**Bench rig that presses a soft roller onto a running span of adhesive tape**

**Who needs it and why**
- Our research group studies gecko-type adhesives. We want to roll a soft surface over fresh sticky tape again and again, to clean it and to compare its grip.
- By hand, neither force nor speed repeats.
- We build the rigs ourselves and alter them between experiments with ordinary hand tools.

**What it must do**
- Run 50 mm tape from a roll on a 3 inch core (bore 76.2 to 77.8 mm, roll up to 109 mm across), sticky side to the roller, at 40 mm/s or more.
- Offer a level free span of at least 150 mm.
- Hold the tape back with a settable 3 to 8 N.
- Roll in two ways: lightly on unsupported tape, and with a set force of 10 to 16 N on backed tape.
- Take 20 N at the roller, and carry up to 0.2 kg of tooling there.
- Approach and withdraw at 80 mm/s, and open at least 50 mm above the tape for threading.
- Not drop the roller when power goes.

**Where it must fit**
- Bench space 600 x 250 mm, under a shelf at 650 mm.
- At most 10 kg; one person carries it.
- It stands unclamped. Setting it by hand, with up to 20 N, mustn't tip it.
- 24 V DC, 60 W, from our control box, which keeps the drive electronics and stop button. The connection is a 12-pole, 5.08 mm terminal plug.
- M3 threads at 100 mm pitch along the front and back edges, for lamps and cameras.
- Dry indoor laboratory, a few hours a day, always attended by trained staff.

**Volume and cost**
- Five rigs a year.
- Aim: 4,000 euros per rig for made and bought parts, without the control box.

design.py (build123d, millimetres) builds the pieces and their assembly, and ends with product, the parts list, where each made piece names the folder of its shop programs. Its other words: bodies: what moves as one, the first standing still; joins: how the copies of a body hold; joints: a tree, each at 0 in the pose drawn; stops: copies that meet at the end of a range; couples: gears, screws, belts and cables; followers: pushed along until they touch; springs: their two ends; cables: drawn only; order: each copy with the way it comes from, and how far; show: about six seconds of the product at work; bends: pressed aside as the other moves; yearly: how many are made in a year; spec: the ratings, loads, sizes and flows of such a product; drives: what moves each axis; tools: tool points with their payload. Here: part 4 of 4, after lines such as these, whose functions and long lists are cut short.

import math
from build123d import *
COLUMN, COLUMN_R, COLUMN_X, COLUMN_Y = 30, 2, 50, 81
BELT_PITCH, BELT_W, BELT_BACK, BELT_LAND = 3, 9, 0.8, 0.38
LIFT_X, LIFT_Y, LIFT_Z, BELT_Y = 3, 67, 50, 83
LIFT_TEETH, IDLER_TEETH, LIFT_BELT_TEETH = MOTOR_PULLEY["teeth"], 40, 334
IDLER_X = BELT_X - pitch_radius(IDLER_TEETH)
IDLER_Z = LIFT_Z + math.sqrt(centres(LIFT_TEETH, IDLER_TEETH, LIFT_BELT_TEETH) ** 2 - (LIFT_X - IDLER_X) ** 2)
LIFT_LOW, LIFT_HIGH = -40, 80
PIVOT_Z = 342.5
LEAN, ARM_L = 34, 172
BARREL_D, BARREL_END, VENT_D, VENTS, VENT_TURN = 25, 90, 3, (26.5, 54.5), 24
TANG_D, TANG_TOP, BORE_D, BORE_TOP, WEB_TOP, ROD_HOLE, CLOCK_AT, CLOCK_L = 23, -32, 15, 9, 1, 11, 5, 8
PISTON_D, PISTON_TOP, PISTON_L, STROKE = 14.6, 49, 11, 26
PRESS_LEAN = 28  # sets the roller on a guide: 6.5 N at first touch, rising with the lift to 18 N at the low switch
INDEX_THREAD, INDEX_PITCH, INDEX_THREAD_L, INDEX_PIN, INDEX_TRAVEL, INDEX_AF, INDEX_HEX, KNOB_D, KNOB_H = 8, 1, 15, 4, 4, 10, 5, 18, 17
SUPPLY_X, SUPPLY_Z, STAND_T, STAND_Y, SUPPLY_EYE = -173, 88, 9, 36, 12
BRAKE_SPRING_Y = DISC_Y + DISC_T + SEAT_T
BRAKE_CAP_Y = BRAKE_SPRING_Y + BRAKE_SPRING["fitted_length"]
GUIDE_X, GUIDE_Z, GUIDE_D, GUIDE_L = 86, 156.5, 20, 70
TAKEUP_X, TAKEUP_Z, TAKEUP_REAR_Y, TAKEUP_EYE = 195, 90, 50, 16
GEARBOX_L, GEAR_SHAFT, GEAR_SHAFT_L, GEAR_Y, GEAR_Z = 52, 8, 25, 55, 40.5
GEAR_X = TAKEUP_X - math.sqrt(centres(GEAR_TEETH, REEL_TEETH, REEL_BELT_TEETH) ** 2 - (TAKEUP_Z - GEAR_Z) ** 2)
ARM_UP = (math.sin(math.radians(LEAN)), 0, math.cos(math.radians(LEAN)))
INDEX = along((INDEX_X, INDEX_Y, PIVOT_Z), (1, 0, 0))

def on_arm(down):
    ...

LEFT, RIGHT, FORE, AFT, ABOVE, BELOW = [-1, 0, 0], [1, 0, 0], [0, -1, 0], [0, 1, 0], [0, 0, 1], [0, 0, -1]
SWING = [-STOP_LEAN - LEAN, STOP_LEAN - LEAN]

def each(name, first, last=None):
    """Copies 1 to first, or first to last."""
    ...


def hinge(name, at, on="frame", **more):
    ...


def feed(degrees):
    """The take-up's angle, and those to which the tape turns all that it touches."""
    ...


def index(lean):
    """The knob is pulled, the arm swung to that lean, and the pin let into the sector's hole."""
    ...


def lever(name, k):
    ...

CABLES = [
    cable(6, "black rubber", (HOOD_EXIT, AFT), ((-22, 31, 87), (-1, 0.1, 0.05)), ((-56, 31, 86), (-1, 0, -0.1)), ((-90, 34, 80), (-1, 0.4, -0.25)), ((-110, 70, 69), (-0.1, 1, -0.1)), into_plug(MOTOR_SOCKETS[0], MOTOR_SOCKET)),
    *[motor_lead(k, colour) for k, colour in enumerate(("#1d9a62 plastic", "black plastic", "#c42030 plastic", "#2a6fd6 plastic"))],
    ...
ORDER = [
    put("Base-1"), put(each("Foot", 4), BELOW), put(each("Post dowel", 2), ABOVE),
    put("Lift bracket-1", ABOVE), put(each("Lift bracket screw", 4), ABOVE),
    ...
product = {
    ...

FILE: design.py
    "bodies": {
        "frame": ["Base-1"],
        "carriage": ["Front plate-1", "Rear plate-1", "Pivot housing-1", "Pivot sleeve-1", "Dust ring-1", "Wire eye-1", "Wire eye screw-1",
                     *each("Slide shoe", 8), *each("Shoe washer", 8), *each("Shoe screw", 8), *each("Shoe shim", 4), *each("Front plate screw", 4), *each("Rear plate screw", 2),
                     *each("Belt anchor", 2), *each("Belt keeper", 2), *each("Keeper screw", 4), *each("Anchor dowel", 2), *each("Anchor screw", 2),
                     "Index block-1", "Index plunger-1", *each("Index block screw", 2), "Swing stop-1", *each("Housing dowel", 4), *each("Pivot bearing outer", 2)],
        "swing": ["Pivot shaft-1", "Circlip-1", "Index sector-1", "Head block-1", "Barrel dowel-1", "Barrel-1", "Nose cap-1", "Bush circlip-1",
                  "Plunger spring-1", *each("Pivot pin", 2), *each("Rod bush", 2), *each("Pivot bearing inner", 2)],
        "index": ["Index pin-1"],
        "plunger": ["Plunger rod-1", "Piston-1", "Key pin-1", "Rod end-1", "Rod set screw-1", "Fork-1", "Roller axle-1", *each("Fork screw", 2), *each("Axle screw", 2),
                    *each("Roller bearing inner", 2)],
        "roller": ["Roller core-1", "Roller tyre-1", *each("Roller bearing outer", 2)],
        "lift motor": ["Lift motor shaft-1", "Lift pulley-1", *each("Lift pulley screw", 2)],
        "idler": ["Idler wheel-1"],
        "supply": ["Supply shaft-1", "Supply drum-1", "Brake disc-1", "Spring seat-1", "Brake spring-1", "Spring cap-1", "Brake nut-1", "Tape core-1", "Tape roll-1",
                   *each("Drum leaf", 4), *each("Leaf screw", 4), *each("Supply bearing inner", 2)],
        "left guide": ["Guide roller-1", *each("Guide bearing outer", 2)],
        "right guide": ["Guide roller-2", *each("Guide bearing outer", 3, 4)],
        "take-up": ["Take-up shaft-1", "Take-up hub-1", "Hub set screw-1", "Reel pulley-1", *each("Reel pulley screw", 2), "Tape coil-1",
                    *each("Take-up flange", 2), *each("Flange screw", 6), *each("Take-up bearing inner", 2)],
        "take-up motor": ["Gearbox shaft-1", "Gear pulley-1", *each("Gear pulley screw", 2)],
        "low switch": ["Limit switch lever-1"],
        "high switch": ["Limit switch lever-2"],
    },
    "joins": [
        *[[foot, "Base-1", "glue"] for foot in each("Foot", 4)],
        *[[f"Bumper-{k}", f"Bumper sleeve-{k}", "glue"] for k in (1, 2)],  # vulcanised by their maker
        *[[dowel, "Base-1", "press"] for dowel in each("Post dowel", 2)],
        ["Supply bearing outer-1", "Supply stand-1", "glue"], ["Supply bearing outer-2", "Brake stand-1", "glue"], ["Brake felt-1", "Brake plate-1", "glue"],
        *[[f"Guide bearing outer-{k}", f"Guide roller-{(k + 1) // 2}", "press"] for k in (1, 2, 3, 4)],
        *[[ring, "Roller core-1", "press"] for ring in each("Roller bearing outer", 2)],
        *[[ring, "Pivot housing-1", "glue"] for ring in each("Pivot bearing outer", 2)],
        *[[dowel, "Pivot housing-1", "press"] for dowel in each("Housing dowel", 4)],
        *[[f"Anchor dowel-{k}", f"Belt anchor-{k}", "press"] for k in (1, 2)],
        ["Swing stop-1", "Rear plate-1", "press"], ["Dust ring-1", "Front plate-1", "press"],
        ["Pivot pin-1", "Pivot shaft-1", "press"], ["Pivot pin-1", "Head block-1", "press"], ["Pivot pin-2", "Pivot shaft-1", "press"], ["Pivot pin-2", "Index sector-1", "press"],
        ["Take-up bearing outer-1", "Front take-up stand-1", "glue"], ["Take-up bearing outer-2", "Rear take-up stand-1", "glue"],
        ["Supply drum-1", "Supply shaft-1", "press"], ["Barrel-1", "Head block-1", "glue"], ["Barrel dowel-1", "Head block-1", "press"], ["Piston-1", "Plunger rod-1", "press"],
        ["Roller tyre-1", "Roller core-1", "overmould"], ["Tape coil-1", "Take-up hub-1", "linked"],
        *[[socket, "Terminal board-1", "solder"] for socket in ("Terminal header-1", *each("Motor socket", 2), *each("Switch socket", 2))],
        *[[f"{kind} plug-{k}", f"{kind} socket-{k}", "press"] for kind in ("Motor", "Switch") for k in (1, 2)],
        ["Terminal plug-1", "Terminal header-1", "press"],
    ],
    "joints": [
        {"name": "lift", "type": "slide", "on": "frame", "moves": "carriage", "at": [0, COLUMN_Y, PIVOT_Z], "axis": ABOVE, "range": [LIFT_LOW, LIFT_HIGH]},
        # The arm is set by hand while the drives rest: one hand pulls the index knob to the right, the other swings the barrel
        hinge("swing", (0, COLUMN_Y, PIVOT_Z), "carriage", range=SWING, after={"index": INDEX_TRAVEL}, holds_by=["Index pin-1", "Index sector-1"]),
        {"name": "index", "type": "slide", "on": "carriage", "moves": "index", "at": list(INDEX.position), "axis": RIGHT, "range": [0, INDEX_TRAVEL]},
        {"name": "plunger", "type": "slide", "on": "swing", "moves": "plunger", "at": on_arm(BARREL_END), "axis": list(ARM_UP), "range": [0, STROKE]},
        hinge("roller", on_arm(ARM_L), "plunger"),
        hinge("lift motor", (LIFT_X, LIFT_Y, LIFT_Z)),
        hinge("idler", (IDLER_X, BELT_Y, IDLER_Z)),
        hinge("supply", (SUPPLY_X, 0, SUPPLY_Z), holds_by=["Brake felt-1", "Brake disc-1"]),
        hinge("left guide", (-GUIDE_X, 0, GUIDE_Z)),
        hinge("right guide", (GUIDE_X, 0, GUIDE_Z)),
        hinge("take-up", (TAKEUP_X, 0, TAKEUP_Z)),
        hinge("take-up motor", (GEAR_X, GEAR_Y, GEAR_Z)),
        lever("low switch", 0),
        lever("high switch", 1),
    ],
    "stops": [
        {"joint": "lift", "at": LIFT_LOW, "between": ["Rear plate-1", "Bumper-1"]},
        {"joint": "lift", "at": LIFT_HIGH, "between": ["Rear plate-1", "Bumper-2"]},
        *[{"joint": "swing", "at": at, "between": ["Index sector-1", "Swing stop-1"]} for at in SWING],
        {"joint": "plunger", "at": 0, "between": ["Key pin-1", "Barrel-1"]},
        {"joint": "plunger", "at": STROKE, "between": ["Key pin-1", "Barrel-1"]},
    ],
    "couples": [
        {"follows": "lift motor", "drive": "lift", "ratio": -360 / (LIFT_TEETH * BELT_PITCH), "between": ["Lift pulley-1", "Belt anchor-1"], "belt": "Lift belt-1"},
        {"follows": "idler", "drive": "lift motor", "between": ["Idler wheel-1", "Lift pulley-1"], "belt": "Lift belt-1"},
        {"follows": "take-up motor", "drive": "take-up", "between": ["Gear pulley-1", "Reel pulley-1"], "belt": "Reel belt-1"},
    ],
    "followers": [
        {"joint": "plunger", "between": ["Roller tyre-1", "Guide roller-1"], "toward": -1},
        {"joint": "low switch", "between": ["Limit switch lever-1", "Rear plate-1"], "toward": -1},
        {"joint": "high switch", "between": ["Limit switch lever-2", "Rear plate-1"], "toward": -1},
    ],
    "bends": [["Tape span-1", "Roller tyre-1"], ["Tape span-1", "Roller core-1"]],
    "springs": [
        {"copy": "Plunger spring-1", "from": ["swing", on_arm(BORE_TOP)], "to": ["plunger", on_arm(PISTON_TOP)]},
        {"copy": "Brake spring-1", "from": ["supply", [SUPPLY_X, BRAKE_SPRING_Y, SUPPLY_Z]], "to": ["supply", [SUPPLY_X, BRAKE_CAP_Y, SUPPLY_Z]]},
    ],
    # Both belts and the reel run unguarded; the drivers are set below the motors' rated currents, so that they stall at these peaks.
    "drives": [
        {"joint": "lift", "by": ["Lift motor-1", "Lift motor shaft-1"], "rated": 60, "peak": 80, "speed": 100, "brake": False},
        {"joint": "take-up", "by": ["Gearbox-1", "Gearbox shaft-1"], "rated": 1.2, "peak": 1.8, "speed": 200, "brake": False},
    ],
    "tools": [{"on": "Roller tyre-1", "at": on_arm(ARM_L), "payload_kg": 0.2}],
    "cables": CABLES,
    "order": ORDER,
    "show": [
        {"move": {"lift": 35}, "seconds": 0.55},
        *index(0),
        {"move": {"lift": 8}, "seconds": 0.45},
        {"move": feed(140), "seconds": 0.7, "steady": True},
        {"move": {"lift": 35}, "seconds": 0.45},
        *index(PRESS_LEAN),
        {"move": {"lift": -10}, "seconds": 0.7},
        {"move": {"lift": -30}, "seconds": 0.45},
        {"move": feed(320), "seconds": 0.9, "steady": True},
        {"move": {"lift": 0}, "seconds": 0.5},
    ],
    "spec": {
        "grams": 9000, "volts": 24, "watts": 60,
        "mates": [["Lift bracket-1", "NEMA 23"], ["Gear bracket-1", "NEMA 17"]],
        "loads": [{"on": "Roller tyre-1", "newtons": 20, "way": ABOVE}, {"on": "Guide roller-2", "newtons": 15, "way": BELOW}, {"joint": "take-up", "newton_metres": 1.2},
                  {"on": "Index pin-1", "newtons": 20, "way": RIGHT}],
    },
}
